**Background**

Survey and supply operators work from small clearings with no runway, yet have to fly for hours. They need a tandem-wing drone: an unmanned aircraft with two wings, one behind the other, that takes off and lands vertically and cruises as an aeroplane. Two people bring it in a van, assemble it, load it and fly it. We expect to build 60 a year.

**Goals**

- Take-off mass 100 kg, of which 45 kg is fuel and payload.
- At least 3 minutes of hover in each flight.
- Cruise at 30 m/s, for at least 5 hours with 15 kg of payload.
- Vertical landings at 2 m/s with lift still on, and at 1 m/s with lift cut.
- Flight loads of 3 g.

**Constraints**

- Span at most 5.7 m and height at most 1.05 m, for the operators' shelters.
- It comes apart with hand tools into pieces no longer than 3.3 m.
- It stands and runs on hard ground and on grass up to 50 mm high.
- It flies in rain; splash protection to IPX4.
- The operators' payload boxes are 184 mm long. Each end has a row of M5 threads at 30 mm pitch, 14 mm above the base. The box must go in and out from above.
- Fuel must be kept apart from the payload and the electrical equipment.

The maker is a builder of light unmanned aircraft. It has a composites room with ovens and presses, a machine shop, sheet-metal work, laser cutting, woodwork, polymer printing, a paint shop and an electronics bench. Regular suppliers provide castings, mouldings, extrusions, engines, motors and avionics.

## Design

**Ten times the thrust, for three minutes**

Hover needs 981 N. Cruise, at an assumed lift-to-drag ratio of 10, needs about 98 N. Tilting rotors would have to serve both, and would add a pivot that must never jam. I use four fixed electric lift rotors and a separate pusher.

Cruise takes 98 N × 30 m/s / 0.6 = 4.9 kW at the shaft. Five hours of that is 24.5 kWh, or 145 kg of cells like my lift packs (1.42 kWh in 8.4 kg). So the pusher burns petrol. At 0.5 kg/kWh it uses 2.5 kg an hour, and a 30 litre tank holds about 22 kg.

The lift propellers are 42 inches across. Each carries 245 N on 0.89 m², an ideal 2.6 kW, or about 4.0 kW at a figure of merit of 0.65. At an estimated 3,300 rpm that is 11.5 N m, against a motor rated at 12 and 22 at its peak. Four draw about 190 A from 88.8 V. Four fifths of 16 Ah then lasts 4.0 minutes. With 30 inch propellers the current rises 1.4 times and the time falls to 2.9 minutes, which is too short.

**Carrying the rotors**

A boom held by the rear wing alone would twist it with 400 N × 1.6 m = 640 N m from its front rotor. Mine are bolted to both wings, 1,030 mm from the centre line, so each boom is a beam on two supports. I take 400 N as a rotor's peak lift. The motors hang under the booms, so that their wash strikes neither boom nor wing.

The wings plug onto stubs on the fuselage. Aluminium box joiners run right through it, and an M6 bolt from above locks each end. The front main joiner is 30 × 25 × 2.5 mm. With 78% of 400 N × 780 mm on a section modulus of 1,792 mm³, it sees 136 MPa against a yield of 240. The rear one is 40 mm deep for the longer wing.

Inside, each wing has a 4 mm plywood spar web between 2 mm pultruded carbon caps. Plywood ribs and foam stringers hold the skins apart. The skins are only 0.4 mm thick, so 2 mm foam lies in their wide panels.

**Thin shells, sixty sets a year**

Skins, fuselage, hatches and booms are fibre-reinforced laminate, listed as SMC, at 0.4 to 0.9 mm over most of their area. That is too thin to press, so they are laid up in female moulds and cured under vacuum. This asks for draft on the faces that lie along the mould's pull, and for bonding lands at the wings' edges. Extra plies go under boom seats, latches and screws. Only the small elevator and aileron halves are pressed, at 1.2 mm.

Frames and ribs are laser-cut plywood, which needs no tooling at this volume. Shapes that follow the skin, such as saddles, collars and hatch bows, are printed in PA12. Metal fittings are mostly laser-cut plate or sawn bar.

**Feet, fins and propeller tips**

A rigid strut that stops 2 m/s in 20 mm gives 10 g on average. I use one leaf spring for both legs, bent from 10 mm 7075 before it is hardened to T6, and tapered to 4 mm at the feet. With the balance at its forward limit each foot carries about 325 N. An estimated stiffness of 17 N/mm gives a peak of 2 × √(17,000 × 33) = 1,500 N at 2 m/s. Over a lever of 308 mm, on 1,267 mm³, that is 365 MPa where the bend starts, and at most 440 across the two bolt holes, against a yield of 500.

The third foot is the lower fin, with a printed shoe that runs on under the rudder. Splitting the fin above and below the body keeps the height down.

**Where the weight goes**

The rotors' middle lies 1,241 mm behind the nose. The lift packs sit in the nose to balance the engine. The payload stands ahead of the middle and the tank's centre 147 mm behind it. I keep the centre of gravity between 1,130 and 1,260 mm. A second pair of payload seats, 91 mm further forward, serves light loads.

The tank is rotationally moulded PA6 with every port near its top. It slides forward and lifts out through the cabin hatch. A gasketed cover over its nose and sealed conduits shut the fuel bays off from the cabin.

**Drives, leads and cooling**

The bought 170 cc flat twin gives 17 N m rated and 20 at its peak; its 34 inch propeller needs about 17.5 standing. It sits on four rubber isolators, and the whole module comes off from behind. A 1 kW starter-generator cranks it and recharges the packs.

The most heavily loaded control surface is the aileron. At 30 m/s it needs about 0.5 × 551 Pa × 0.92 m × (0.043 m)² = 0.47 N m. Its servo is rated at 1.1 N m and drives through equal 30 mm arms.

The packs feed a 400 A slow fuse, then a 500 A contactor and covered bus bars. A pair of 35 mm² leads runs to each boom through a conduit under the tank and blind-mate connectors. An 80 mm fan draws air past the packs and heat sinks and out through the belly. The fuel hose leaves the tank through a valve that shuts without current.

**Building and opening it**

The port fuselage half takes the frames, conduits and firewall, and the starboard half closes it. Legs, tank, trays and engine follow. In the field the joiners slide in, the wings plug on, and three bolts hold each boom. Rubber plugs shut the key holes, and packs, hatches and propellers come last. A key through the boom's back reaches the two screws of each lift motor, and each surface servo comes out with its cover.

**What the brief gets**

- Mass: missed. The aircraft is 55.6 kg dry, but cables add about 6.5 kg. That leaves about 38 kg for fuel and payload, not 45, and the stiffer shells, stronger leg and fuel jacket asked for below will take some of that. I know no cheap way to save the difference: would the smaller load do?
- Hover for 3 minutes: 4.0 by calculation with the load balanced. With the centre of gravity at 1,130 mm each front rotor lifts 283 N and needs 13.3 N m, above its rating of 12. To be tested for heating; if the motors get too hot, the forward limit must move aft.
- Cruise: 1.95 m² of wing outside the stubs needs a lift coefficient of 0.9 at 30 m/s. To be tested.
- Five hours with 15 kg: the fuel sum gives more, and the mass fits within 100 kg. To be tested.
- Landings: missed by the shells, and by the leg on one foot. The leg stays under its yield by calculation only if both feet touch together. One foot that takes both shares sees up to √2 × 365 = 516 MPa at the bend and √2 × 440 = 622 across the bolt holes, above 500, so the leg must be made wider or thicker, which stiffens it and raises the landing load on the shells, and the notches and fatigue at its bolt holes worked out. A landing on one foot and the shells are then to be tested. Fuselage sides, stubs and lower fin would buckle at only 1.1 to 1.3 times the landing load as perfect panels, and real ones reach about two thirds of that, or 0.7 to 0.9 of the landing load. More plies or thicker foam must bring the perfect panels to at least twice the landing load, and so real ones to 1.3 times, at a cost in mass.
- 3 g: to be tested. I expect the nose skin at the rear wing root to ripple elastically from 2.5 g, and the edge of the leg slot from 2.7 g. Whether spar caps and gear frames then carry the loads up to 3 g must be worked out before release; if they don't, the skins there need more plies or foam.
- Span: met, 5,100 mm against 5,700.
- Height: met, 935 mm against 1,050, with a pusher blade upright.
- Longest piece: met, 2,915 mm against 3,300, for the fuselage with engine and pitot tube.
- Carrying and assembly by two people: to be tested, with the fuselage weighed first.
- Hard ground and grass: to be tested. The pusher clears the ground by 75 mm and the lift rotors by about 255 mm, but the rudder's foot is only 16 mm up and moves in the grass. If that stops it, the rudder must end higher.
- Rain to IPX4: to be tested. Hatches and power connectors have gaskets, except at the tail hatch's rear edge, and the bays drain through the belly. 22 rubber plugs shut the 13 mm key holes over the wings' bolts and in the booms' backs; open, these would let rain in on the joiners, motor leads and speed controllers.
- Payload boxes: the holes match the threads, and there is room for boxes up to about 190 mm high, but the fit isn't shown: 184 mm between the brackets leaves a 184 mm box no play. What is the boxes' length tolerance? The brackets' screw holes must become slots to suit it. The heading receiver's ledge overhangs the last 16 mm, so a box goes down ahead of it and then back under it. Taller boxes fit only at the forward seats, where they end 91 − 16 = 75 mm ahead of the ledge, and those seats serve light loads. Tall, heavy boxes miss. Do the operators have any? If so, the receiver must move.
- Fuel kept apart: met in the cabin, by the tank cover, the front frame and the sealed conduits. Missed in the tail bay, where the fuel hose passes the lift leads and their connectors, and behind the firewall, where it passes the ignition leads. Valve and hose need a sealed, fire-resistant jacket from tank to carburettor, with its own hole in the firewall, drained overboard clear of the exhaust, and a leak test.

One limit goes in the handbook: a full tank needs at least 8 kg of payload or ballast at the forward seats, or the balance lies too far aft. The jacket and the stiffer lower fin add mass aft, so the 8 kg must be worked out again with them.

The model below doesn't have the stiffer shells, the stronger leg, the slotted brackets or the fuel jacket yet. All four, the 3 g loads worked out, the 8 kg worked out again, and the buyer's answers on load and box height and length must come before its release.

design.py (build123d, millimetres) builds the pieces and their assembly, and ends with product, the parts list, where each made piece names the folder of its shop programs. Its other words: bodies: what moves as one, the first standing still; joins: how the copies of a body hold; joints: a tree, each at 0 in the pose drawn; loops: pins that close a linkage; cables: drawn only; order: each copy with the way it comes from, and how far; show: about six seconds of the product at work; carries: the load of its use; yearly: how many are made in a year; spec: the ratings, loads, sizes and flows of such a product; drives: what moves each axis; tools: tool points with their payload; balances: it walks, flies, swims or balances. Part 1 of 6:

FILE: design.py
"""Tandem-wing VTOL aircraft of 100 kg: four lift rotors under two booms, and a petrol pusher.

The airframe is drawn in aircraft stations: x to port from the centre line, y aft from the nose, z up from the ground.
Pieces with a side are drawn for port; the starboard ones are their mirror images."""

from functools import cache
from math import acos, atan2, cos, degrees, hypot, pi, radians, sin, sqrt, tan

from build123d import *


# ---------------------------------------------------------------- laminate
# Shells, skins and hatches are plies of prepreg cloth, laid up in female moulds and cured under a vacuum bag; they are too thin to be pressed
LAMINATE = "SMC"
BODY_WALL, BOOM_WALL, FIN_WALL = 0.5, 0.6, 0.6  # fuselage and hatches, booms, upper fin
STUB_SKIN, KEEL_WALL = 0.9, 0.8  # the stubs close the fuselage's sides, and the lower fin is its third leg
WING_WALL, CORE_T = 0.4, 2  # two plies in the wings, and the rigid foam in their wide panels and in the fuselage's sides
SEAT_WALL, DOUBLER_T = 1.2, 1.5  # more plies build up the booms' seats, openings and deepest flanks, and a flat under each latch, switch and hatch screw
TAPE_W, TAPE_T = 30, 0.5  # glass-epoxy strip that laps the seams of the fuselage and the booms from inside
EDGE = 1.2  # half the thickness of a trailing edge
LAND_STEPS = (3, 1.8)  # inside height at which the bonding lands of the leading and the trailing edge end
NOSE_LAND = 2  # least width of the land in a blunt leading edge
BOND = 0.1  # glue line
SEAM = 0.5  # gap round hatches and at the wing roots
FIT = 0.05  # between a frame or rib and the skin that it is bonded to
DRAFT = 0.012  # slope of the faces that lie along a mould's pull

# ---------------------------------------------------------------- fuselage: y, half width, bottom, top
BODY = [(0, 6, 466, 476), (8, 34, 448, 496), (30, 68, 428, 522), (100, 116, 398, 571), (250, 152, 373, 631), (450, 167, 358, 682),
        (750, 168, 349, 717), (1100, 160, 345, 718), (1450, 148, 344, 696), (1800, 134, 348, 662), (2150, 119, 358, 628),
        (2450, 103, 378, 602), (2685, 88, 400, 584)]
BODY_LENGTH = BODY[-1][0]
FULLNESS = 0.045  # how far the section stands outside an ellipse at its shoulders

# ---------------------------------------------------------------- wings: x, leading edge, trailing edge, height above and below the chord
FRONT_ROWS = [(250, 177, 775, 63, 30), (300, 175, 675, 52, 26), (360, 173, 565, 42, 21), (420, 169, 474, 33, 17.5), (490, 156, 418, 27, 14.5),
              (600, 123, 365, 23.5, 13), (800, 60, 298, 22, 12.5), (1030, -8, 212, 21, 12), (1330, -99, 86, 18, 10), (1570, -172, -7, 15.5, 9),
              (1640, -187, -38, 14, 8), (1700, -164, -60, 10, 6), (1740, -114, -67, 4.5, 3), (1765, -76, -66, 1.5, 1.5)]
REAR_ROWS = [(200, 1858, 2462, 60, 28), (290, 1927, 2428, 49, 24), (460, 1994, 2384, 37, 19), (600, 2018, 2356, 31, 17), (850, 2050, 2338, 26, 15),
             (1030, 2070, 2333, 24, 14), (1530, 2100, 2323, 20, 11.5), (1940, 2110, 2318, 18, 10), (2350, 2121, 2312, 16, 9),
             (2450, 2138, 2311, 13.5, 8), (2510, 2190, 2311, 8.5, 5.5), (2538, 2258, 2312, 4, 3), (2550, 2300, 2312, 1.5, 1.5)]
FRONT_STUB = [(95, 152, 945, 86, 42), (160, 168, 880, 75, 36), (250 - SEAM, *FRONT_ROWS[0][1:])]
REAR_STUB = [(70, 1790, 2520, 84, 40), (130, 1826, 2490, 71, 34), (200 - SEAM, *REAR_ROWS[0][1:])]
FRONT_Z, FRONT_RISE, FRONT_PITCH = 477, -0.05, 0.07  # leading edge at the root; 3 degrees of droop, 4 of incidence
REAR_Z, REAR_RISE, REAR_PITCH = 490, 0.026, 0.035  # 1.5 degrees of dihedral, 2 of incidence

# ---------------------------------------------------------------- fins: level, leading edge, trailing edge, half thickness
FIN_RAKE = 0.1  # the upper fin's sections lie parallel to the back of the fuselage
UPPER_FIN = [(555, 1810, 2676, 46), (578, 1965, 2679, 37), (600, 2104, 2683, 29), (633, 2248, 2693, 22), (681, 2371, 2707, 17.5), (756, 2471, 2729, 14),
             (839, 2559, 2764, 11), (899, 2651, 2790, 7.5), (928, 2733, 2804, 4), (943, 2802, 2813, 1.5)]
LOWER_FIN = [(6, 2574, 2775, 13), (99, 2496, 2751, 17), (186, 2397, 2727, 21.5), (273, 2264, 2705, 27), (343, 2150, 2688, 31), (425, 2000, 2672, 35)]
HEEL_SPAN, HEEL_WIDTHS, HEEL_T = (2700, 2805), (14, 8), 5  # the tail shoe's sole runs on under the rudder

# ---------------------------------------------------------------- booms: y, half width, bottom, top
BOOM_X = 1030
BOOM = [(4, 5, 458, 470), (10, 14, 450, 476), (28, 22, 442, 483), (60, 26, 436, 489), (103, 28, 432, 494), (199, 29, 424, 502), (265, 29, 413, 506),
        (360, 29, 392, 510), (450, 29, 368, 513), (520, 29, 359, 515), (596, 29, 372, 517), (715, 29, 407, 520), (800, 29, 423, 522), (980, 29, 439, 524),
        (1170, 29, 446, 524), (1380, 29, 442, 521), (1610, 29, 429, 514), (1780, 29, 412, 506), (1900, 29, 400, 500), (1965, 29, 397, 497),
        (2065, 29, 405, 493), (2115, 28, 421, 491), (2140, 21, 434, 489), (2150, 9, 446, 486)]
MOTORS = {"front": (518, 335), "rear": (1965, 380)}  # station, and the level of the motor's foot
DOME_R, DOME_H = 70, 88


# ================================================================ lines and lofts
def along(rows, s, ease=lambda v: v):
    """The row at station s, on fair curves that pass through the given rows and never overshoot them."""
    keys = [ease(r[0]) for r in rows]
    k = max([0] + [i for i, key in enumerate(keys[:-1]) if key <= ease(s)])
    step = keys[k + 1] - keys[k]
    t, out = (ease(s) - keys[k]) / step, []
    for c in range(1, len(rows[0])):
        rate = lambda i: (rows[i + 1][c] - rows[i][c]) / (keys[i + 1] - keys[i])

        def slope(i):
            if i in (0, len(rows) - 1):
                return rate(min(i, len(rows) - 2))
            p, q, a, b = rate(i - 1), rate(i), keys[i] - keys[i - 1], keys[i + 1] - keys[i]
            return 3 * (a + b) / ((a + 2 * b) / p + (2 * a + b) / q) if p * q > 0 else 0

        out.append((1 + 2 * t) * (1 - t) ** 2 * rows[k][c] + t * (1 - t) ** 2 * step * slope(k)
                   + t * t * (3 - 2 * t) * rows[k + 1][c] + t * t * (t - 1) * step * slope(k + 1))
    return out


def steps(a, b, count):
    return [a + (b - a) * k / count for k in range(count + 1)]


def crowded(a, b, count, first=0.0, last=0.0):
    """Stations from a to b that crowd toward the first and the last end, where the shape turns fastest."""
    return [a + (b - a) * (t - first * t * (1 - t) ** 2 + last * t * t * (1 - t)) for t in steps(0, 1, count)]


def curve(points):
    return Edge.make_spline([Vector(p) for p in points], parameters=list(range(len(points))))


def loop(*runs):
    """A closed wire: each run is a spline through its points, or a corner, and straight lines join the runs."""
    edges = []
    for run, after in zip(runs, runs[1:] + runs[:1]):
        if len(run) > 1:
            edges.append(curve(run))
        if (Vector(run[-1]) - Vector(after[0])).length > 1e-6:
            edges.append(Edge.make_line(run[-1], after[0]))
    return Wire(edges)


def slab(x0, x1, y0, y1, z0, z1):
    return Solid.make_box(x1 - x0, y1 - y0, z1 - z0, Plane((x0, y0, z0)))


def rod(d, a, b):
    a, b = Vector(a), Vector(b)
    return Solid.make_cylinder(d / 2, (b - a).length, Plane(a, z_dir=b - a))


def prism(corners, way):
    return Solid.extrude(Face(Wire.make_polygon(corners)), Vector(way))


def thickness(t):
    """The NACA four-digit thickness curve at t squared of the chord; 1 at its crest, 0 at both ends."""
    return 10 * (0.2969 * t - 0.126 * t ** 2 - 0.3516 * t ** 4 + 0.2843 * t ** 6 - 0.1036 * t ** 8)


class Foil:
    """A wing, wing stub or fin: aerofoil sections along a span. place(station, y, height) says where a point lies."""

    def __init__(self, rows, place, wall):
        self.rows, self.place, self.wall = [(*r, r[3])[:5] for r in rows], place, wall
        self.root, self.tip = rows[0][0], rows[-1][0]

    def locate(self, point):
        """The station, y and height of a point."""
        zero = self.place(0, 0, 0)
        a, b, c, p = self.place(1, 0, 0) - zero, self.place(0, 1, 0) - zero, self.place(0, 0, 1) - zero, point - zero
        return [p.dot(u.cross(v)) / a.dot(b.cross(c)) for u, v in ((b, c), (c, a), (a, b))]

    def edges(self, s):
        return along(self.rows, s)[:2]

    def at_chord(self, s, part):
        lead, trail = self.edges(s)
        return lead + part * (trail - lead)

    def skin(self, s, t, side):
        lead, trail, up, down = along(self.rows, s)
        high = up if side > 0 else down
        return lead + (trail - lead) * t * t, (high - 0.3 * EDGE) * thickness(t) + EDGE * t * t

    def height(self, s, y, side, inset=0.0):
        """How far the skin, or a face that lies inset inside it, stands off the chord at y."""
        def outer(s, y):
            lead, trail = self.edges(s)
            return self.skin(s, sqrt(min(max((y - lead) / (trail - lead), 0), 1)), side)[1]
        return outer(s, y) - inset * sqrt(1 + (outer(s, y + 0.5) - outer(s, y - 0.5)) ** 2 + (outer(s + 0.5, y) - outer(s - 0.5, y)) ** 2)

    def hollow(self, s, side):
        """From where to where along the chord a half is hollow: the rest is its bonding lands."""
        def border(outside, least, inside=self.at_chord(s, 0.3)):
            for _ in range(18):
                middle = (outside + inside) / 2
                outside, inside = (outside, middle) if self.height(s, middle, side, self.wall) > least else (middle, inside)
            return inside
        lead, trail = self.edges(s)
        return [border(end, least) for end, least in zip((lead + NOSE_LAND, trail), LAND_STEPS)]

    def inside(self, s, y0, y1, side, inset, count=10):
        lead = self.edges(s)[0]
        return [(y, side * self.height(s, y, side, inset)) for y in (lead + t * t for t in steps(sqrt(y0 - lead), sqrt(y1 - lead), count))]

    def half(self, stations, side):
        """The outside of one half; it runs a little past the chord, where the mould parts."""
        def section(s):
            line = [self.skin(s, t, side) for t in steps(-0.06, 1, 12)]
            under = line[0][1] - 1
            return loop([self.place(s, y, side * h) for y, h in line], [self.place(s, line[-1][0], side * under)], [self.place(s, line[0][0] + 1, side * under)])
        return Solid.make_loft([section(s) for s in stations])

    def room(self, stations, side):
        """The inside of one half, between the bonding lands at its leading and trailing edge."""
        def section(s):
            y0, y1 = self.hollow(s, side)
            return loop([self.place(s, y, h) for y, h in self.inside(s, y0, y1, side, self.wall)],
                        [self.place(s, y1 + 2, -side * 3)], [self.place(s, y0 - 1, -side * 3)])
        return Solid.make_loft([section(s) for s in stations])

    def whole_room(self, stations):
        def section(s):
            upper, lower = ([self.place(s, y, h) for y, h in self.inside(s, *self.hollow(s, -1), side, self.wall)] for side in (1, -1))
            return loop(upper, lower[::-1])
        return Solid.make_loft([section(s) for s in stations])

    def meet(self, plane, x, z, side, inset):
        """The y, in that plane's terms, at which the skin or a face that lies inset inside it passes x and z."""
        y = 0
        for _ in range(5):
            (s, at, h), rise = self.locate(plane.from_local_coords((x, y, z))), self.locate(plane.from_local_coords((x, y + 1, z)))[2]
            y += (side * self.height(s, at, side, inset) - h) / (rise - h)
        return y

    def across(self, plane, x, t, under=0.0):
        """Where the inside of the skins, or of a layer under them, bounds a plate of thickness t on that plane, at its x: the lower and the upper y."""
        faces = [sorted(self.meet(plane, x, z, side, self.wall + FIT + under) for side in (1, -1)) for z in (-t / 2, t / 2)]
        return max(f[0] for f in faces), min(f[1] for f in faces)

    def web(self, plane, xs, t, under=0.0):
        """The outline of a rib or spar that fills the inside."""
        bounds = [self.across(plane, x, t, under) for x in xs]
        return Face(loop([(x, b[0], 0) for x, b in zip(xs, bounds)], [(x, b[1], 0) for x, b in zip(xs, bounds)][::-1]))

    def whole(self, stations):
        def section(s):
            upper, lower = ([self.place(s, y, side * h) for y, h in (self.skin(s, t, side) for t in steps(0, 1, 12))] for side in (1, -1))
            return loop(upper, lower[::-1])
        return Solid.make_loft([section(s) for s in stations])


def chord_plane(rows, z, rise, pitch):
    return lambda x, y, h: Vector(x, y, z + rise * (x - rows[0][0]) - pitch * (y - rows[0][1]) + h)


FRONT = Foil(FRONT_ROWS, chord_plane(FRONT_ROWS, FRONT_Z, FRONT_RISE, FRONT_PITCH), WING_WALL)
REAR = Foil(REAR_ROWS, chord_plane(REAR_ROWS, REAR_Z, REAR_RISE, REAR_PITCH), WING_WALL)
STUBS = [Foil(FRONT_STUB, chord_plane(FRONT_ROWS, FRONT_Z, 0, FRONT_PITCH), STUB_SKIN), Foil(REAR_STUB, chord_plane(REAR_ROWS, REAR_Z, 0, REAR_PITCH), STUB_SKIN)]
FIN = Foil(UPPER_FIN, lambda s, y, h: Vector(h, y, s + FIN_RAKE * (BODY_LENGTH - y) - DRAFT * h), FIN_WALL)
KEEL = Foil(LOWER_FIN, lambda s, y, h: Vector(h, y, s + DRAFT * h), KEEL_WALL)


def body_lines(y, inset=0.0):
    """Half width, bottom and top of the fuselage at y, or of a face that lies inset inside its skin."""
    lines = lambda y: along(BODY, max(y, 0), sqrt)
    return [v + way * inset * hypot(1, b - a) for v, a, b, way in zip(lines(y), lines(y - 0.5), lines(y + 0.5), (-1, 1, -1))]


def oval(lines, angle):
    """x and z on the fuselage's section; the angle rises from the widest line."""
    half, bottom, top = lines
    a = radians(angle)
    r = 1 + FULLNESS * sin(2 * a) ** 2
    return half * r * cos(a), (top + bottom) / 2 + (top - bottom) / 2 * r * sin(a)


def body_point(y, angle, inset=0.0):
    x, z = oval(body_lines(y, inset), angle)
    return Vector(x, y, z)


def body_angle(y, z, inset=0.0):
    low, high, lines = -90, 90, body_lines(y, inset)
    for _ in range(24):
        middle = (low + high) / 2
        low, high = (middle, high) if oval(lines, middle)[1] < z else (low, middle)
    return low


def on_body(y, z):
    """The plane that touches the fuselage's port side at y and z; its x runs up round the section, its y forward."""
    a = body_angle(y, z)
    up, aft = body_point(y, a + 0.1) - body_point(y, a - 0.1), body_point(y + 1, a) - body_point(y - 1, a)
    return Plane(body_point(y, a), x_dir=up, z_dir=aft.cross(up))


def on_belly(x, y):
    """The place on the port side of the belly that lies x from the centre line."""
    return on_body(y, body_point(y, -degrees(acos(x / body_lines(y)[0]))).Z).location


def body_loft(y0, y1, inset, past):
    """The port half of the fuselage; it runs past the centre plane by so many degrees, and its tip has draft."""
    stations = [t * t for t in crowded(sqrt(y0), sqrt(y1), 48, 0.2, 0.55)]

    def section(y):
        points = [body_point(y, a, inset) for a in steps(-90 - past, 90 + past, 18)]
        return loop([p + Vector(0, 3 * DRAFT * p.X * (y == stations[0]), 0) for p in points])
    return Solid.make_loft([section(y) for y in stations])


def body_section(y, t, inset):
    """The outline of a frame of thickness t."""
    front, back = body_lines(y - t / 2, inset), body_lines(y + t / 2, inset)
    lines = min(front[0], back[0]), max(front[1], back[1]), min(front[2], back[2])
    return Face(Wire([Edge.make_spline([Vector(*oval(lines, a)) for a in range(-90, 270, 10)], periodic=True)]))


def boom_lines(y, inset=0.0):
    lines = lambda y: along(BOOM, y)
    return [v + way * inset * hypot(1, b - a) for v, a, b, way in zip(lines(y), lines(y - 0.5), lines(y + 0.5), (-1, 1, -1))]


def boom_arc(y, inset, side, first, last):
    """Points on the rounded back (1) or belly (-1) of the boom's section, between two angles from its +x flank."""
    half, bottom, top = boom_lines(y, inset)
    _, low, high = boom_lines(y)
    r = min(0.38 * (high - low), 24) - inset
    return [Vector(half * cos(a), y, (top if side > 0 else bottom) + side * r * (sin(a) - 1)) for a in steps(radians(first), radians(last), 6)]


def boom_loft(stations, inset):
    return Solid.make_loft([loop(boom_arc(y, inset, -1, 100, 0), boom_arc(y, inset, 1, 0, 100)) for y in stations])


def dome(y, z, inset, below=0.0):
    """The blister over a lift motor."""
    r, h = DOME_R - inset, DOME_H - inset
    with BuildPart() as blister:
        with BuildSketch(Plane((0, y, z), x_dir=(-1, 0, 0), z_dir=(0, 1, 0))):
            with BuildLine():
                EllipticalCenterArc((0, 0), r, h, start_angle=0, arc_size=90)
                Polyline((0, h), (0, -below), (r, -below), *[(r, 0)] * bool(below))
            make_face()
        revolve(axis=Axis((0, y, 0), (0, 0, 1)))
    return blister.part


WING_STATIONS = {FRONT: crowded(FRONT.root, FRONT.tip, 60, 0.6, 0.85), REAR: crowded(REAR.root, REAR.tip, 56, 0.5, 0.95)}
BOOM_STATIONS, BOOM_ROOM = crowded(BOOM[0][0], BOOM[-1][0], 72, 0.9, 0.95), crowded(40, BOOM[-1][0] - 4, 72, 0.8, 0.9)


def twin(at, flip):
    """The place of the starboard copy of a piece that is symmetric about its own plane x, y or z = 0."""
    plane, over = Plane(at), lambda v: Vector(-v.X, v.Y, v.Z)
    return Plane(over(plane.origin), x_dir=over(plane.x_dir) * (-1 if flip == "x" else 1), z_dir=over(plane.z_dir) * (-1 if flip == "z" else 1)).location


def pair(at, flip="x"):
    at = at.location if isinstance(at, Plane) else at
    return [at, twin(at, flip)]


def pairs(places, flip="x"):
    return [at for place in places for at in pair(place, flip)]


def drafted(corners, grow, x0, x1):
    """A prism along x through corners (y, z), each of which moves by grow for the mould's draft."""
    return Solid.make_loft([Wire.make_polygon([(x, y + DRAFT * x * gy, z + DRAFT * x * gz) for (y, z), (gy, gz) in zip(corners, grow)]) for x in (x0, x1)], True)


def stadium(plane, length, width, z0, z1):
    with BuildSketch(plane.offset(z0)) as slot:
        SlotOverall(length, width)
    return Solid.extrude(slot.sketch.face(), plane.z_dir * (z1 - z0))


# ================================================================ sizes of the structure
PLY, RIB_T, SEAT_FRAME_T, THICK_PLY = 6, 4, 9, 12
M3_CLEAR, M4_CLEAR, M5_CLEAR, M6_CLEAR, M8_CLEAR = 3.4, 4.5, 5.5, 6.6, 9
KEY_HOLE = 13  # lets a socket screw and its key through a skin
M3_SINK, M4_SINK, M6_SINK = 6.8, 9, 13.5  # for ISO 10642 heads

# hatches: front and rear station, level of the sill at each
CABIN_HATCH, TAIL_HATCH = (192, 1132, 573, 547), (1687, 2276, 576, 576)
CABIN_SILL_W, TAIL_SILL_W, SILL_DOWN, RAIL_W, BOW_W, BOW_DEPTH, LUG_DOWN = 19, 22, 1.5, 11, 8, 12, DOUBLER_T
GASKET_T, GASKET_GAP = 3, 2  # foam, squeezed by a third
BOW_END = SEAT_FRAME_T / 2 + BOW_W
BOWS = {"Cabin front": (CABIN_HATCH, 0), "Cabin rear": (CABIN_HATCH, 1), "Tail front": (TAIL_HATCH, 0)}  # the seam across the fin's fillet drains instead
HATCH_SCREWS = {"cabin": (212, 596, CABIN_HATCH[0] + BOW_END), "tail front": (1707, 615, TAIL_HATCH[0] + BOW_END),
                "tail rear": (2256, 602, TAIL_HATCH[1] - SEAT_FRAME_T / 2)}  # y, z, and the face of the bow or frame behind the lug
DRAIN_D, KEEL_DRAIN_Z, ENGINE_DRAIN = 5, 16, on_body(2574, 391).location

# Cooling air comes in under the nose and beside the legs, passes the packs and then the heat sinks, and a fan blows it out through the belly:
# 8 litres a second carry off 70 W with a rise of 8 K
FAN, FAN_PITCH, FAN_Y, FAN_Z, FAN_WELL, FAN_POST = (80, 15), 71.5, 540, 376, (82, 2), 11  # standard 80 mm fan; width and wall of its well
AIR_HOLE, AIR_XS, AIR_PITCH, INLET_Y = 10, (21, 33), 12, 230
AIR_SPOTS = [on_belly(x, y + AIR_PITCH * (k - (rows - 1) / 2)) for y, rows in ((INLET_Y, 4), (FAN_Y, 5)) for k in range(rows) for x in AIR_XS]
FAN_SCREWS = [(x * FAN_PITCH / 2, y * FAN_PITCH / 2) for x in (-1, 1) for y in (-1, 1)]
BREATHER_D, BREATHERS = 8, (410, FAN_Y, 765, 1110, 1200, 1450, 1720, 1760, 1800)  # drain and air each bay through the belly

LATCH_Y, LATCH_Z, CATCH_Z, LATCH_PITCH, BACKING_T = 1078, 516, 569, 18, 3
LATCH, CATCH = on_body(LATCH_Y, LATCH_Z).location, on_body(LATCH_Y, CATCH_Z).location * Rot(0, 0, 90)
LATCH_HOLES = [(-LATCH_PITCH / 2, 0), (LATCH_PITCH / 2, 0)]
DOUBLERS = {"latch": (18, 18, 30), "catch": (12, 30, 40), "screw": (12, 20, 14), "switch": (20, 20, 22)}  # reach down and up the skin, and width

# frames, floor and trays
# The packs lie in the nose and their switchgear close behind them, so that the empty aircraft balances at the middle of its four rotors.
FRAME_WEB, FLOOR_BAR, BAR, CABIN_BAR, RAIL_X = 24, 398, 10, 15, 60
FLOOR_Z, CABIN_Z, FLOOR_T, FLOOR_HALF = FLOOR_BAR + BAR, FLOOR_BAR + CABIN_BAR, 4, 81
CABIN_FRAME_Y, FIREWALL_Y, FIREWALL_T, KEEL_FLOOR_Z, KEEL_FLOOR_T = 780, 2566, 8, 389.6, 3
CONDUITS, CONDUIT_D, CONDUIT_WALL, CONDUIT_SPAN = [(48, 381), (-48, 381), (0, 372)], 24, 1, (1090, 1700)  # x, z; they take every lead past the tank
CONDUIT_SEAL_L = 20  # sealant shuts both mouths of each conduit round its leads
FEED_LANES = {"plus": (-5.3, -2, 10), "minus": (5.3, -2, 10), "wing": (0, 7, 6)}  # x, z and diameter of each lead
MIDDLE_LANES = {"generator": (0, -6.5, 7), "rudder": (3, 6.5, 4), "ignition": (-3, 6.5, 4), "valve": (-6.5, 0.5, 4), "level": (6.5, 0.5, 3), "throttle": (6.8, -5.2, 4),
                "antenna": (0, 1, 3)}
TRAY_T, TRAY_HALF, TRAY_SPAN, TRAY_SCREWS, TRAY_WAIST, TRAY_NOTCH = 4, 115, (428, 774), (520, 691), (80, 659, 74), (-25, 30, 34)
TRAY_WINDOWS = [(0, 515, 96, 18), (-21, 577, 12, 88), (25, 577, 20, 88), (-90, 514, 36, 16), (-56, 735, 12, 60)]  # the cooling air goes down here: x, y, width, length
SHELF_Z, SHELF_SPAN, SHELF_RAIL_SPAN, SHELF_SCREW_Y = 500, (104, 515), (200, 455), 405
SHELF_SCREW_DOWN = 1  # its head lies clear under the pack
FLOOR_SPAN, FLOOR_FRAME_Y, BEARER_WALL = (779, 1104), 1097, 1.5
PAYLOAD_SEATS, FORWARD_SEATS = (881, 1093), (790, 1002)  # the brackets stand at the forward pair for loads under 15 kg
PAYLOAD_Y = sum(PAYLOAD_SEATS) / 2
BRACKET_LEG, BRACKET_T, BRACKET_LENGTH, BRACKET_HOLE, PAYLOAD_HOLES = 25, 2, 160, 14, (-45, -15, 15, 45)

# foam cores: they stiffen the fuselage's sides from frame to frame, and keep the cabin hatch's edges down on their gaskets
SIDE_CORE_Z, TANK_CORE_TOP = 465, (620, 570)  # beside the tank the upper edge falls aft, clear of the tank's shoulder
SIDE_CORES = {"tray bay": (600, CABIN_FRAME_Y - PLY / 2, 508, CABIN_HATCH),  # first and last station, lower edge, and the hatch under whose sill it ends
              "cabin": (CABIN_FRAME_Y + PLY / 2, CABIN_HATCH[1] - SEAT_FRAME_T / 2, SIDE_CORE_Z, CABIN_HATCH),
              "tank bay": (CABIN_HATCH[1] + SEAT_FRAME_T / 2, TAIL_HATCH[0] - SEAT_FRAME_T / 2, SIDE_CORE_Z, None),
              "tail bay": (TAIL_HATCH[0] + SEAT_FRAME_T / 2, 1820, SIDE_CORE_Z, TAIL_HATCH)}
HATCH_CORE_T, HATCH_CORE_SPAN = 5, (225, 1055)  # from the screws to the catches

# legs: both are one leaf spring, for landings at 1 m/s with the rotors cut and at 2 m/s with them lifting
LEG_ALLOY = "aluminium 7075-T6"
LEG_Y, LEG_T, LEG_W, FOOT_W, LEG_TOP, FOOT_X, LEG_SPLAY = 310, 10, 76, 60, 386, 366, 36.5
LEG_BEND = 6 * LEG_T  # inside radius
FOOT_T = 4  # each shin thins toward its foot, as the bending falls off
LEG_BOLTS = [(x, y) for x in (-20, 20) for y in (-20, 20)]
PAD_T, PAD_GRIP, WASHER_T = 1.5, 10, 1.6  # rubber caps on the feet; ISO 7089 M6 and M8
GEAR_PLATE_T, GEAR_PLATE_HALF, GEAR_BAY, TENON, CHEEK_X, CHEEK_TOP = 12, 68, 80, 80, 63, 488

# wing joiners: box sections that slide in sleeves and sockets, locked by a bolt from above
FRONT_MAIN, REAR_MAIN, SECOND = (30, 25, 2.5, 200), (30, 40, 2, 200), (20, 20, 1.5, 86)  # width, depth, wall, length in the wing
SLEEVE_WALL, SOCKET_WALL, SLEEVE_PLAY, LOCK_X, SCARF = 0.8, 1.3, 0.4, 35, 25  # the joiners' ends are cut on the slant as a lead-in
JOINERS = {FRONT: [(FRONT_MAIN, 310, 462.5), (SECOND, 407, 470)], REAR: [(REAR_MAIN, 2066, 497), (SECOND, 2222, 489)]}  # y, z
STUB_END, STUB_WALL, STUB_RIM = 0.6, 3, 8  # a stub's end wall is built up round each sleeve and socket, down to the lower skin
POWER_PLUG, SERVO_PLUG, SOCKET_FLANGE, PLUG_L = (46, 20), (18, 10), 7, 20  # face of the blind-mate connectors
POWER_PINS, POWER_PIN_D, POWER_PIN_L, FLANGE_T = (-13, 13), 10, 12, 3  # 16 mm lie between plus and minus
PIN_COLLARS, PIN_COLLAR_L = (14, 15), 4  # an insulating collar round each pin enters the socket; the wider one keys the pair
SIGNAL_PINS, SIGNAL_WINDOW = [(x, y) for x in (-1.6, 1.6) for y in (-5.25, -1.75, 1.75, 5.25)], (6, 14)
ROOT_FLANGE, ROOT_SCREWS, PILOT_D = (76, 26), [(-33, 0), (33, 0)], 2.1  # the power plug is screwed to the root rib
STUB_FLANGE, STUB_SCREWS = (100, 36, 4), [(-44.5, 0), (44.5, 0)]  # and its socket behind the wall of the stub
ROOT_PLUGS = {FRONT: (SERVO_PLUG, 362, 476), REAR: (POWER_PLUG, 1990, 498)}


def sleeve_size(joiner, wall=SLEEVE_WALL):
    return [v + SLEEVE_PLAY + 2 * wall for v in joiner[:2]]


BATTERY_FRAME_Y = JOINERS[FRONT][1][1] + sleeve_size(SECOND)[0] / 2 + PLY / 2
SPAR_FRAME_Y = JOINERS[REAR][0][1] + sleeve_size(REAR_MAIN)[0] / 2 + PLY / 2
GEAR_FRAME_YS = [LEG_Y + way * (GEAR_BAY + PLY) / 2 for way in (-1, 1)]

# inside the wings
BLOCK_W, SPAR_WIRE_X = 16, 640
SPARS = {FRONT: ((261, 285), (1610, -137)), REAR: ((210, 2116), (2400, 2170))}
SPAR_T, CAP_WS, SPAR_CAP_T = 4, {FRONT: 12, REAR: 15}, 2  # pultruded carbon over and under each spar's web
SOLID_TIPS = {FRONT: 1725, REAR: 2500}  # the wings are hollow up to these stations
CORES = {"front upper": (FRONT, 1, 262, 1600, 0.88), "front lower": (FRONT, -1, 262, 1600, 0.88), "rear upper": (REAR, 1, 212, 2390, 0.88),
         "rear lower": (REAR, -1, 212, 2390, 0.88), "rear nose": (REAR, 1, 378, 2215, 0.05)}  # skin, first and last station; from the spar to this part of the chord
CORE_GAP = 1  # round caps, ribs, hinges and servo frames, which are bonded to solid laminate
STRINGER_T = 8  # webs of rigid foam that keep the skins from buckling behind the spar
STRINGERS = {"Front inner": (FRONT, (700, 209), (1015, 115)), "Front outer": (FRONT, (1046, 108), (1474, -30)),
             "Rear first": (REAR, (376, 2190), (1017, 2200)), "Rear second": (REAR, (376, 2260), (1017, 2255)),
             "Rear middle": (REAR, (1043, 2225), (1235, 2225)), "Rear outer": (REAR, (1345, 2208), (2216, 2218))}
RIB_TS = {FRONT: [SEAT_FRAME_T, RIB_T, THICK_PLY] + [RIB_T] * 3, REAR: [SEAT_FRAME_T, RIB_T, SEAT_FRAME_T] + [RIB_T] * 3}  # each main joiner bears on two thick ribs
RIBS = {wing: [wing.root + RIB_TS[wing][0] / 2, wing.root + 83, wing.root + 170, BOOM_X - (BLOCK_W + RIB_T) / 2, BOOM_X + (BLOCK_W + RIB_T) / 2, last]
        for wing, last in ((FRONT, 1480), (REAR, 2220))}
WIRE_HOLES = {FRONT: {1: (362, 473, 10, 10), 2: (362, 465, 10, 10)}, REAR: {1: (1996, 500, 44, 18), 2: (2018, 498, 36, 18), 3: (2165, 505, 8, 8), 4: (2165, 505, 8, 8)}}
RIB_WINDOWS = {(FRONT, 0): [(246, 486, 52, 46), (482, 467, 96, 54), (584, 454, 88, 30)], (FRONT, 1): [(467, 457, 66, 22)],
               (REAR, 0): [(2165, 493, 68, 50), (2286, 481, 82, 28)], (REAR, 1): [(2167, 492, 62, 34), (2276, 484, 60, 22)], (REAR, 2): [(2200, 489, 100, 24)]}  # lightening: y, z, length, height

# boom seats
SEAT_Y, SEAT_Z, SEAT_END, BOOM_NOSE = 10, 476, 265, 26  # the front seat has the wing's incidence
TAIL_SEAT_Y, TAIL_SEAT_Z = 2035, 480
BOOM_BOLTS, TAIL_BOLT_Y = (103, 199), 2117
SADDLE_BLOCK_T, BLOCK_T, BLOCK_LENGTH = 10, 16, 24
NOSE_BLOCK_T, NOSE_BLOCK_SPAN, NOSE_WINDOW = 6, (-16, 120), (26, 56)  # from flank to flank, measured from the first bolt
SADDLE_HOLLOW = (228, 3)  # station at which the front saddle's tail is hollow, and its wall
SPACER_D, SPACER_BORE, SPACER_L, SADDLE_BLOCK_DOWN = 14, 8, 13, 6  # the wide bore lets a bolt find its thread
REAR_BLOCK_Z = TAIL_SEAT_Z + SPACER_L + BLOCK_T
BOOM_PLUG_Y, BOOM_SOCKET_H, SOCKET_WAY = 2093, 32, (55, 21)  # the socket swings in with its leads on
BOOM_FLANGE, BOOM_FLANGE_Y, BOOM_PLUG_SCREWS = (48, 35), 7, [(-14, 17), (14, 17)]  # measured forward
BOOM_PLUG_HOLES, BOOM_SOCKET_Z = [(x, BOOM_PLUG_Y - y) for x, y in BOOM_PLUG_SCREWS], TAIL_SEAT_Z + FLANGE_T + SEAM
FORMER_YS, BOOM_TAPE_ANGLE = (1000, 1450), 33
FLANK_REACH = 150  # the flat flanks are built up so far ahead of the front motor and behind it
BOOM_PLUG = Plane((0, BOOM_PLUG_Y, 0), x_dir=(1, 0, 0), z_dir=(0, 0, 1))
REAR_SADDLE = [(TAIL_SEAT_Y + SEAM, 26, 494), (2055, 29, 504), (2075, 31, 519), (2095, 31, 526), (2120, 30, 519), (2160, 26, 506), (2205, 10, 498)]  # y, half width, top
FRONT_SEAT = Plane((0, SEAT_Y, SEAT_Z), x_dir=(1, 0, 0), z_dir=(0, FRONT_PITCH, 1))
SEAT_BOLTS = [FRONT_SEAT.location * Pos(0, y - SEAT_Y, 0) for y in BOOM_BOLTS]

# lift units
MOTOR_D, MOTOR_H, MOTOR_PCD, PROP_PCD, PROP_R, HUB_T = 138, 53, 64, 36, 533, 14  # 42 inch propellers
MOTOR_PLATE_T, MOTOR_PLATE_D, BULKHEAD_T, MOTOR_PROUD, RETAIN_Y, WINDOW_R, WINDOW_D = 8, 116, 5, 1, 18.5, 42, 20
LIGHTENING_D, PLATE_BORE, PLATE_NOTCH, LEAD_BORE = 28, 20, (36, 61), 16  # the bush takes three leads of 10 mm2
CLAMP_T, CLAMP_D, SPIGOT_D = 3, 56, 10
BLADE_ANGLES = {("front", 1): -40, ("front", -1): 119, ("rear", 1): 52, ("rear", -1): 35}

# speed controllers: each is screwed to a cover in the boom's left flank, and its fins stand out through that into the rotor's inflow
ESC, ESC_COVER, ESC_LAND, LAND_Y, LAND_SCREW_Y = (38, 110, 20), (41, 145, 1.5), (36, 26, 4), 72, 66
ESC_DOUBLER = (56, 190)  # height and length of the built-up wall round each opening
ESC_FINS, FIN_PITCH, ESC_SOCKET, ESC_SOCKET_Y = (29, 92, 18), 4, (34, 16, 14), 22
ESC_HOLES, LAND_HOLES = [(x, y) for x in (-13, 13) for y in (-51, 51)], [(x, LAND_SCREW_Y - LAND_Y) for x in (-12, 12)]
ESC_PLACES = {end: Plane((BOOM[6][1] - SEAT_WALL - BOND + ESC_COVER[2], y, z), x_dir=(0, 0, 1), z_dir=(-1, 0, 0)).location * Rot(0, 0, slope)
              for end, y, z, slope in (("front", 660, 460, 0), ("rear", 1805, 457, 4.3))}
LANDS = [Rot(0, 0, turn) * Pos(0, LAND_Y, 0) for turn in (0, 180)]

# control surfaces and their links
THROW, THROTTLE_THROW = 25, 37.5
ARM_R, ARM_T, ARM_TOP, LINK, THROTTLE_LINK, BALL_W, LINK_END = 30, 3, 17, 95, 60, 6, 21
SERVO_L, SERVO_W, SERVO_AXIS, SERVO_EAR = 40.4, 20, 10.1, 2.5  # standard servo case
SERVO_HOLES = [(SERVO_L / 2 - SERVO_AXIS + x, y) for x in (-24.75, 24.75) for y in (-5, 5)]
HINGE_D, HINGE_HOLE, HINGE_DEPTH, HINGE_NOTCH, HORN_SPAN = 4, 4.1, 20, 4, (7, 23)
CONTROL_WALL = 1.2
HINGE_SHANK, HINGE_BLOCK = 32, (20, 10, THICK_PLY)  # a block behind the hinge spar beds each shank

# a servo comes out with its cover; along the chord and along the span from its arm
SERVO_BAY, COVER_RIM, BAY_FLANGE, BAY_FRAME_T, COVER_BED, POST = ((-20, 40), (-45, 3)), (3, 10), 6, 4, 3, (8.6, 9, 7)
COVER_T = 1.25  # its rim lies flush with the skin, in a rebate of the frame
COVER_SCREWS, INSERT_D, INSERT_HOLE = [(x, z) for x in (-16, 36) for z in (-50, 8)], 4, 5.5  # heat-set M3


def servo_bay(grow, rim=COVER_RIM):
    return [end + way * (margin + grow) for ends, margin in zip(SERVO_BAY, rim) for end, way in zip(ends, (-1, 1))]


class Surface:
    """A control surface between two stations of a foil. Its plane has z along the hinge and x toward the trailing edge."""

    def __init__(self, foil, stations, chords, drive, hinges=3, side=-1):
        self.foil, self.side, ends, self.noses = foil, side, [], []
        for s, chord in zip(stations, chords):
            y = foil.edges(s)[1] - chord
            up, down = foil.height(s, y, 1), foil.height(s, y, -1)
            ends.append(foil.place(s, y, (up - down) / 2))
            self.noses.append(round((up + down) / 2, 1))
        axis, self.length = (ends[1] - ends[0]).normalized(), round((ends[1] - ends[0]).length)
        tails = []
        for s, end in zip(stations, ends):
            for _ in range(6):
                tail = foil.place(s, foil.edges(s)[1], 0)
                s -= 0.9 * (tail - end).dot(axis)
            tails.append(tail - end - axis * (tail - end).dot(axis))
        self.chords = [round(t.length, 1) for t in tails]
        self.plane = Plane(ends[0], x_dir=tails[0] + tails[1], z_dir=axis)
        self.frame = self.plane.location * Pos(0, 0, drive)
        self.drive, self.front = drive, -max(self.noses) - 1
        self.hinges = steps(30, self.length - 30, hinges - 1)
        self.spar_back = self.front - 1.5 - RIB_T
        self.spar = Plane(self.plane.from_local_coords((self.spar_back + RIB_T / 2, 0, 0)), x_dir=axis, z_dir=-self.plane.x_dir)
        self.arm = self.frame * Pos(-LINK, 0, 0)

    def opening(self, corners, pull, below=40):
        """A cut along the mould's pull through corners (x, y, z) of the surface's plane; it widens for draft."""
        points = [self.plane.from_local_coords(c) for c in corners]
        middle = sum(points, Vector()) / 4
        flat = [p - pull * (p - middle).dot(pull) for p in points]
        grow = [(p - flat[k - 1]).normalized() + (p - flat[(k + 1) % 4]).normalized() for k, p in enumerate(flat)]
        return Solid.make_loft([Wire.make_polygon([p + pull * h + g * DRAFT * h for p, g in zip(flat, grow)]) for h in (-below, 40)], True)

    def cut_out(self, pull, start=-1.5, front=None):
        front = front or self.front
        return self.opening([(front, 0, start), (110, 0, start), (110, 0, self.length + 1.5), (front, 0, self.length + 1.5)], pull)

    def skin_at(self, x, z, inset=0.0):
        """A point of the skin over the servo, or of a face that lies inset inside it, measured from the servo's arm."""
        return Vector(x, self.foil.meet(Plane(self.arm), x, z, self.side, inset), z)

    def bay_cut(self, pull, grow=SEAM):
        x0, x1, z0, z1 = servo_bay(grow)
        return self.opening([self.skin_at(x, z) + (-LINK, 0, self.drive) for x, z in ((x0, z0), (x1, z0), (x1, z1), (x0, z1))], pull, 8)

    def patch(self, edges, outer, inner):
        """A plate that follows the skin over the servo, between two depths under it."""
        x0, x1, z0, z1 = edges
        return Solid.make_loft([loop([self.skin_at(x, z, outer) for x in steps(x0, x1, 6)], [self.skin_at(x, z, inner) for x in steps(x1, x0, 6)])
                                for z in steps(z0, z1, 2)])

    def cover_screws(self):
        def spot(x, z):
            aft, out = self.skin_at(x + 1, z) - self.skin_at(x - 1, z), self.skin_at(x, z + 1) - self.skin_at(x, z - 1)
            return Plane(self.skin_at(x, z), x_dir=aft, z_dir=aft.cross(out)).location
        return [spot(x, z) for x, z in COVER_SCREWS]


ELEVATOR = Surface(FRONT, (520, 960), (44, 43), 150)
AILERON = Surface(REAR, (1220, 2140), (46, 40), 90, hinges=5)
RUDDER = Surface(KEEL, (16, 362), (36, 60), 318, side=1)
SURFACES = {FRONT: ELEVATOR, REAR: AILERON}

# fuel system: the tank slides forward through its front frame and lifts out of the cabin; all its ports lie at its top.
# A gasketed cover over its nose holds it in, and shuts the fuel bays off from the cabin
TANK_SPAN, TANK_HALF, TANK_Z, TANK_RS, TANK_END_R, TANK_WALL = (1112, 1664), 128, (CABIN_Z, 650), (55, 85), 15, 2.5  # 30 litres
TANK_STOP, TANK_GAP, LINING_SQUEEZE = TANK_SPAN[1] + BRACKET_HOLE, 4, 1.5
TANK_COVER_GAP, TANK_COVER_WALL, TANK_COVER_RIM, TANK_COVER_FLANGE, TANK_COVER_APRON = 2, 1.5, 8, 3, (144, 394)  # its apron shuts the ends of the bearers
TANK_COVER_FACE, TANK_COVER_SEAT = TANK_SPAN[0] - SEAM - TANK_COVER_WALL, CABIN_HATCH[1] - SEAT_FRAME_T / 2 - GASKET_GAP
TANK_COVER_SCREWS = [(0, 401), *[(way * x, z) for x, z in ((121, 421), (101, 643), (50, 662)) for way in (-1, 1)]]  # x, z
TANK_COVER_LUG, WOOD_INSERT = 12, (6, 8)
BOSS_D, BOSS_Z, BOSS_END, BOSS_HOLE = 52, 606, 1698, 60  # the outlet's boss stands through the rear frame, under the tail hatch
FILLER_Y, NECK_D, NECK_TOP, CAP_D, CAP_H, CAP_THREAD = 1548, 32, 692, 54, 14, 24
NECK_FLANGE, NECK_PCD, CAP_STEM, CAP_RELIEF, CAP_SEAL_T = (52, 3), 43, 14, (21.6, 3), 1.5  # M24 x 1.5
VENT_Y, VENT_D, FITTING_D, PICKUP_D, NIPPLE_D = 1450, 10, 8, 14, 5
NECK_BUSHING, FITTING_BUSHING, PICKUP_BUSHING = (32, 27, 44), (13, 7, 19), (20, 13, 26)  # hole in the tank, bore, flange; each is squeezed by a sixth or so
BUSHING_T, BUSHING_L, PICKUP_L, VALVE = 2, 8, 12, (24, 30, 10)  # the valve's width, length and thread
PICKUP_FLATS, VALVE_STEM, VALVE_SEAL = 19, 10, (16, 10.2, 1.5)  # bonded seal M10
NECK_SPIGOT, BARB, BARB_L, NECK_Z, COLLAR_RIM, COLLAR_H = 28, 1, 4, TANK_Z[1] + BUSHING_T, 10, 13
STRAP_W, STRAP_T = 25, 1.2
PITOT_MOUNT, PITOT_L, STATIC_HOLES, STATIC_NIPPLE = (70, 92), 112, 30, (107.5, 13)  # static holes and nipple, measured from the tip

PITOT_Y, PITOT_Z, PITOT_D, ANTENNA_Y, ANTENNA_STEM, ANTENNA_TIP = -10, 543, 6, 1857, 8, 188

# engine
THRUST_Z, MOUNT_T, MOUNT_RIM, STANDOFF_D, STANDOFF_BORE, STANDOFF_L = 505, 6, 10, 14, 7, 90
ISOLATOR_D, ISOLATOR_H, ISOLATOR_STUD, ISOLATOR_DEPTH, ISOLATOR_BLOCK = 40, 30, 23, 8, (25, 8)  # M8
ENGINE_BOLTS = [(x, z) for x in (-45, 45) for z in (-40, 40)]
ISOLATORS = [(way * x, z) for x, z in ((23, 57), (45, -68)) for way in (-1, 1)]  # a long key reaches each past the engine
MOUNT_Y = FIREWALL_Y + ISOLATOR_H
ENGINE_Y = MOUNT_Y + MOUNT_T + STANDOFF_L
HUB_Y, PUSHER_T, PUSHER_R, PUSHER_PCD, PUSHER_ANGLE, LENGTH = 166, 24, 430, 36, 6, 2905  # 34 inch propeller
CYLINDERS = ((1, 58), (-1, 72))  # side, and station behind the flange
THROTTLE_AT = (30, -40, 20)
FIREWALL_HOLES, GROMMET_HOLE, GROMMET_BORE = [(-70, 474), (70, 474)], 18, 13
GENERATOR_D, GENERATOR_Y, GENERATOR_L = 84, 122, 16  # its stator sits on the nose of the crankcase

# electrics: length, width, height, pitch of the two screws, x, y, and a turn if they lie across
EAR_T, BOOT, BATTERY, BATTERY_YS = 4, (20, 14), (190, 130, 78), (290, 422)
BATTERY_SOCKET, BATTERY_SOCKET_AT, BATTERY_POLES = (16, 30, 48), (-10, 41), (58, 24)  # on the starboard end; plus lies above minus
BATTERY_STOPS = [y + way * (BATTERY[1] / 2 + BRACKET_HOLE) for y, way in zip(BATTERY_YS, (-1, 1))]
BATTERY_STRAPS = [y + by for y in BATTERY_YS for by in (-40, 20)]
CONTACTOR, FUSE, PRECHARGER, CONTACTOR_POSTS, FUSE_POSTS = (58, 58, 66, 72, 69, 572), (70, 30, 28, 82, -48, 575), (40, 22, 16, 52, 0, 560), 16, 25
CONVERTER, CHARGER = (80, 70, 26, 92, -58, 470, 90), (90, 70, 26, 102, 54, 470, 90)
SINK_H, SINK_FAN = 14, (60, 12)  # each has a finned sink with a fan of its own: 0.55 K/W, so the controller's 50 W lift it 28 K over the cabin's air
BACKUP, RADIO, IGNITION = (70, 40, 40, 82, -92, 575), (52, 44, 18, 64, -90, 736), (54, 44, 26, 66, 0, THRUST_Z)
AUTOPILOT, PILOT_Y, DAMPER_H = (80, 46, 24), 148, 10
GNSS, AIR_DATA = (50, 50, 16, 62, 68, PILOT_Y), (40, 28, 18, 52, -68, PILOT_Y)
# A second receiver, 940 mm behind the first, gives the heading; its compass lies 500 mm from the open loops of the lift leads
HEADING, LEDGE_W, LEDGE_T = (50, 50, 16, 62, 0, 1088, 90), 76, 3
HEADING_Z = TANK_Z[1] + TANK_COVER_GAP + TANK_COVER_WALL
DAMPERS = [(x, y) for x in (-30, 30) for y in (-30, 30)]
BUS_Y, BUS_BLOCK, BUS_BAR, BUS_ROWS, BUS_STUDS, BUS_SCREW_X, LUG_T = 654, (160, 60, 12), (112, 16, 6), (-16, 16), (-42, 0, 42), 70, 2
BAR_SCREWS, SPRING_WASHER_T, LUG_L, LUG_AXIS, RISER_X = (-26, 26), 0.5, 32, 6.2, 14  # a tube lug is 32 mm from its stud to the end of its barrel
GUARD, GUARD_WALL, GUARD_SCREWS = (160, 60, 25), 2, [(-40, 0), (40, 0)]
BOARD, BOARD_AT, BOARD_LIFT = (120, 76, 1.6), (52, 735), 8
BOARD_HOLES = [(x, y) for x in (-55, 55) for y in (-33, 33)]
BOARD_PLUGS = {"converter": (-53, -14), "backup": (-53, 4), "radio": (-53, 19), "first loom": (53, -8), "second loom": (40.5, 0), "payload": (53, 19),
               "enable": (-46, -32), "generator": (-36.5, -32), "contactor": (-25.5, -32), "arming switch": (-13, -32), "starboard elevator": (6, -32),
               "port elevator": (28.5, -32), "master switch": (45, -32), "ignition switch": (16, -21), "fan": (-33, 20.5), "level": (14.5, 21),
               "starboard wing": (-40, 31.5), "rudder": (-22, 31.5), "ignition": (-7, 31.5), "valve": (7, 31.5), "throttle": (22, 31.5), "port wing": (40, 31.5)}
# On the port side of the nose, which is reached from ahead without passing a boom, a wing or a propeller
SWITCHES = {name: on_body(y, 478).location for name, y in (("Master", 84), ("Ignition", 108), ("Arming", 132))}
SWITCH_D, SWITCH_HOLE, SWITCH_L = 12, 12.2, 26
TRAY_UNITS = (CONTACTOR, FUSE, PRECHARGER, CONVERTER, BACKUP, RADIO, CHARGER)


def ring_of(count, pcd, start=0):
    return [(pcd / 2 * cos(a), pcd / 2 * sin(a)) for a in (radians(start + 360 * k / count) for k in range(count))]


def unit_place(unit, z=0):
    return Pos(*unit[4:6], z) * Rot(0, 0, *unit[6:])


def unit_holes(*units):
    return [tuple((unit_place(u) * Pos(0, way * u[3] / 2)).position)[:2] for u in units for way in (-1, 1)]


NECK_SCREWS = ring_of(3, NECK_PCD, 90)

# ================================================================ moulded skins
PORT_SIDE = slab(0, 400, -50, 2950, -50, 1050)


def sill_z(hatch, y):
    return hatch[2] + (hatch[3] - hatch[2]) * (y - hatch[0]) / (hatch[1] - hatch[0])


def sill_plane(hatch, lift=0.0):
    return Plane((0, hatch[0], hatch[2] + lift), x_dir=(1, 0, 0), z_dir=(0, hatch[2] - hatch[3], hatch[1] - hatch[0]))


def hatch_cut(hatch, inset):
    """The opening for a hatch, or with an inset the room that the hatch fills."""
    y0, y1, lean = hatch[0] + inset + 70 * DRAFT, hatch[1] - inset - 70 * DRAFT, 0 if inset else -1
    low, fall = inset - 70 * DRAFT * lean, sill_z(hatch, 0) - sill_z(hatch, 1)
    return drafted([(y0, sill_z(hatch, y0) + low), (y1, sill_z(hatch, y1) + low), (y1, 800), (y0, 800)], [(-1, lean + fall), (1, lean - fall), (1, 1), (-1, 1)],
                   0 if inset else -30, 200)


@cache
def body_forms():
    return body_loft(0, BODY_LENGTH, 0, 10), body_loft(3, BODY_LENGTH + 1, BODY_WALL, 10)


@cache
def fin_forms():
    return FIN.half(crowded(FIN.root, FIN.tip, 28, 0.7, 0.8), 1), FIN.room(crowded(FIN.root + 2, 895, 24, 0.7), 1)


def doublers(kind, places):
    """Each fills the hollow of the port side's skin to a flat."""
    down, up, width = DOUBLERS[kind]
    return [at * slab(-down, up, -width / 2, width / 2, -DOUBLER_T, 0) for at in places]


def stub_doublers(wing, socket):
    seats = [(sleeve_size(joiner), y, z) for joiner, y, z in JOINERS[wing]] + [(socket, *ROOT_PLUGS[wing][1:])]
    return [slab(wing.root - SEAM - STUB_WALL, wing.root, y - w / 2 - STUB_RIM, y + w / 2 + STUB_RIM, FLOOR_Z, z + h / 2 + STUB_RIM) for (w, h), y, z in seats]


def keel_drain():
    return rod(DRAIN_D, (0, 2550, KEEL_DRAIN_Z), (0, 2600, KEEL_DRAIN_Z))


def breathers():
    return [rod(BREATHER_D, (0, y, body_lines(y)[1] - 9), (0, y, body_lines(y)[1] + 16)) for y in BREATHERS]


STUB_SPOTS = [Pos(REAR.root - SEAM, *ROOT_PLUGS[REAR][1:]) * Plane.YZ.location * Pos(*at) for at in STUB_SCREWS]


@cache
def fuselage_forms():
    with BuildPart() as outside:
        add(body_forms()[0])
        for stub in STUBS:
            add(stub.whole(steps(stub.root, stub.tip, 6)))
        add(fin_forms()[0])
        add(KEEL.half(steps(KEEL.root, KEEL.tip, 12), 1))
        add(PORT_SIDE, mode=Mode.INTERSECT)
    with BuildPart() as inside:
        add(body_forms()[1])
        add(doublers("latch", [LATCH]) + doublers("switch", SWITCHES.values()), mode=Mode.SUBTRACT)
        for stub in STUBS:
            add(stub.whole_room(steps(stub.root + 2, stub.tip - STUB_END, 6)))
        add(stub_doublers(FRONT, SERVO_PLUG) + stub_doublers(REAR, STUB_FLANGE[:2]), mode=Mode.SUBTRACT)
        add(fin_forms()[1])
        add(KEEL.room(steps(KEEL.root + 4, KEEL.tip - 2, 12), 1))
        add(rod(NECK_FLANGE[0] + 2 * BOND, (0, FILLER_Y, 660), (0, FILLER_Y, 710)))
        add(rod(VENT_D + 2 * BOND, (0, VENT_Y, 670), (0, VENT_Y, 715)))
        add([*breathers(), keel_drain()])
        add(rod(ANTENNA_STEM + BOND, (0, ANTENNA_Y, 335), (0, ANTENNA_Y, 370)))
        add(rod(PITOT_D + BOND, (0, 30, PITOT_Z), (0, 90, PITOT_Z)))
    y0, y1, out = LEG_Y - GEAR_BAY / 2 + 1, LEG_Y + GEAR_BAY / 2 - 1, Vector(1, 0, 0)
    cuts = [hatch_cut(CABIN_HATCH, 0), hatch_cut(TAIL_HATCH, 0), RUDDER.cut_out(out, -40),
            drafted([(y0, 340), (y1, 340), (y1, LEG_TOP + 1), (y0, LEG_TOP + 1)], [(-0.8, -1), (0.8, -1), (0.8, 1), (-0.8, 1)], -30, 140)]
    for wing in (FRONT, REAR):
        for joiner, y, z in JOINERS[wing]:
            w, h = (v / 2 + BOND for v in sleeve_size(joiner))
            cuts.append(slab(wing.root - STUB_WALL - 1, wing.root + 2, y - w, y + w, z - h, z + h))
        size, y, z = ROOT_PLUGS[wing]
        opening = [v + 2 * FIT for v in size] if wing is FRONT else [v + 2 * SEAM for v in ROOT_FLANGE]
        cuts.append(stadium(Plane.YZ.shift_origin((0, y, z)), *opening, wing.root - STUB_WALL - 1, wing.root + 2))
    return outside.part, inside.part, cuts


@cache
def fuselage_half():
    outside, inside, cuts = fuselage_forms()
    with BuildPart() as half:
        add(outside)
        add(inside, mode=Mode.SUBTRACT)
        add(cuts, mode=Mode.SUBTRACT)
        with Locations(LATCH * Pos(0, 0, -1)), Locations(*LATCH_HOLES):
            Cylinder(M3_CLEAR / 2, 6, mode=Mode.SUBTRACT)
        with Locations(ENGINE_DRAIN * Pos(0, 0, -1)):
            Cylinder(DRAIN_D / 2, 4, mode=Mode.SUBTRACT)
        with Locations(*AIR_SPOTS):
            Cylinder(AIR_HOLE / 2, 6, mode=Mode.SUBTRACT)
        with Locations(*STUB_SPOTS):
            CounterSinkHole(M3_CLEAR / 2, M3_SINK / 2, STUB_WALL + 1, 90)
    return half.part


def starboard(shape):
    with BuildPart() as other:
        add(shape.mirror(Plane.YZ))
    return other.part


def make_port_fuselage_shell():
    with BuildPart() as shell:
        add(fuselage_half())
        add(RUDDER.bay_cut(Vector(1, 0, 0)), mode=Mode.SUBTRACT)
        with Locations(*[at * Pos(0, 0, -1) for at in SWITCHES.values()]):
            Cylinder(SWITCH_HOLE / 2, 6, mode=Mode.SUBTRACT)
    return shell.part


def make_starboard_fuselage_shell():
    return starboard(fuselage_half())


@cache
def hatch_forms(hatch):
    """A hatch's outside and inside; the tail hatch carries the front of the fin's fillet."""
    forms, pads = [], doublers("screw", [on_body(y, z).location for y, z, _ in HATCH_SCREWS.values() if hatch[0] < y < hatch[1]])
    if hatch == CABIN_HATCH:
        pads += doublers("catch", [on_body(LATCH_Y, CATCH_Z).location])
    for k, room in enumerate((hatch_cut(hatch, SEAM), slab(0, 200, hatch[0] - 3, hatch[1] + 3, 540, 810))):
        with BuildPart() as form:
            add(body_forms()[k])
            if k:
                add(pads, mode=Mode.SUBTRACT)
            if hatch == TAIL_HATCH:
                add(fin_forms()[k])
            add(room, mode=Mode.INTERSECT)
            mirror(about=Plane.YZ)
        forms.append(form.part)
    return forms


def hatch_screws(*names):
    return pairs([on_body(*HATCH_SCREWS[name][:2]) for name in names])


CATCH_SCREWS = pairs([CATCH * Pos(*at) for at in LATCH_HOLES])


def hatch_skin(hatch, screws, small=()):
    outside, inside = hatch_forms(hatch)
    with BuildPart() as skin:
        add(outside)
        add(inside, mode=Mode.SUBTRACT)
        for places, d in ((screws, M4_CLEAR), (small, M3_CLEAR)):
            for at in places:
                with Locations(at * Pos(0, 0, -1)):
                    Cylinder(d / 2, 6, mode=Mode.SUBTRACT)
    return skin.part


def make_cabin_hatch():
    return hatch_skin(CABIN_HATCH, hatch_screws("cabin"), CATCH_SCREWS)


def make_tail_hatch():
    return hatch_skin(TAIL_HATCH, hatch_screws("tail front", "tail rear"))


def wing_side(wing, side):
    """All that lies above or below a wing's chord plane."""
    (x0, x1), y0, y1 = (wing.root - 40, wing.tip + 40), min(r[1] for r in wing.rows) - 40, wing.rows[0][2] + 40
    return prism([wing.place(x, y, 0) for x, y in ((x0, y0), (x1, y0), (x1, y1), (x0, y1))], (0, 0, side * 110))


def lock_key_holes(wing, d):
    return [rod(d, (wing.root + LOCK_X, y, z + 20), (wing.root + LOCK_X, y, z + 90)) for _, y, z in JOINERS[wing]]


@cache
def wing_forms(wing, side):
    up, control = Vector(0, 0, side), SURFACES[wing]
    stations = [wing.root - 1, *[x for x in WING_STATIONS[wing][1:] if x < SOLID_TIPS[wing]]]
    cuts = [control.cut_out(up)]
    if side < 0:
        cuts.append(control.bay_cut(up))
    else:
        cuts += lock_key_holes(wing, KEY_HOLE)
    if wing is REAR:
        cuts.append(rod(KEY_HOLE if side > 0 else SPACER_D + 1, (BOOM_X, TAIL_BOLT_Y, 503 + side * 8), (BOOM_X, TAIL_BOLT_Y, 503 + side * 40)))
        if side < 0:
            cuts.append(stadium(BOOM_PLUG, *SOCKET_WAY, 470, 499).translate((BOOM_X, 0, 0)))
    elif side > 0:
        at = SEAT_BOLTS[0].position
        cuts.append(rod(SPACER_D + 1, (BOOM_X, at.Y - 0.6, at.Z - 16), (BOOM_X, at.Y - 0.6, at.Z + 10)))
    return wing.half(WING_STATIONS[wing], side), wing.room(stations, side), cuts


@cache
def wing_skin(wing, side):
    outside, inside, cuts = wing_forms(wing, side)
    with BuildPart() as skin:
        add(outside)
        add(wing_side(wing, side), mode=Mode.INTERSECT)
        add(inside, mode=Mode.SUBTRACT)
        add(cuts, mode=Mode.SUBTRACT)
    return skin.part


def make_port_front_upper_skin():
    return wing_skin(FRONT, 1)


def make_port_front_lower_skin():
    return wing_skin(FRONT, -1)


def make_port_rear_upper_skin():
    return wing_skin(REAR, 1)


def make_port_rear_lower_skin():
    return wing_skin(REAR, -1)


def make_starboard_front_upper_skin():
    return starboard(wing_skin(FRONT, 1))


def make_starboard_front_lower_skin():
    return starboard(wing_skin(FRONT, -1))


def make_starboard_rear_upper_skin():
    return starboard(wing_skin(REAR, 1))


def make_starboard_rear_lower_skin():
    return starboard(wing_skin(REAR, -1))


def seat_z(y):
    return SEAT_Z - FRONT_PITCH * (y - SEAT_Y)


def boom_seats(inset):
    """The steps by which a boom lies on the front wing's saddle and under the rear wing's."""
    nose, end, tail = BOOM_NOSE + 14 * inset, SEAT_END + inset, TAIL_SEAT_Y - inset
    return [drafted([(-20, 380), (end, 380), (end, seat_z(end) + inset), (nose, seat_z(nose) + inset), (nose, 520), (-20, 520)],
                    [(0, 0), (1, 0), (1, 1), (1, 1), (1, 0), (0, 0)], -20, 50),
            drafted([(tail, TAIL_SEAT_Z - inset), (2200, TAIL_SEAT_Z - inset), (2200, 530), (tail, 530)], [(-1, -1), (0, -1), (0, 0), (-1, 0)], -20, 50)]
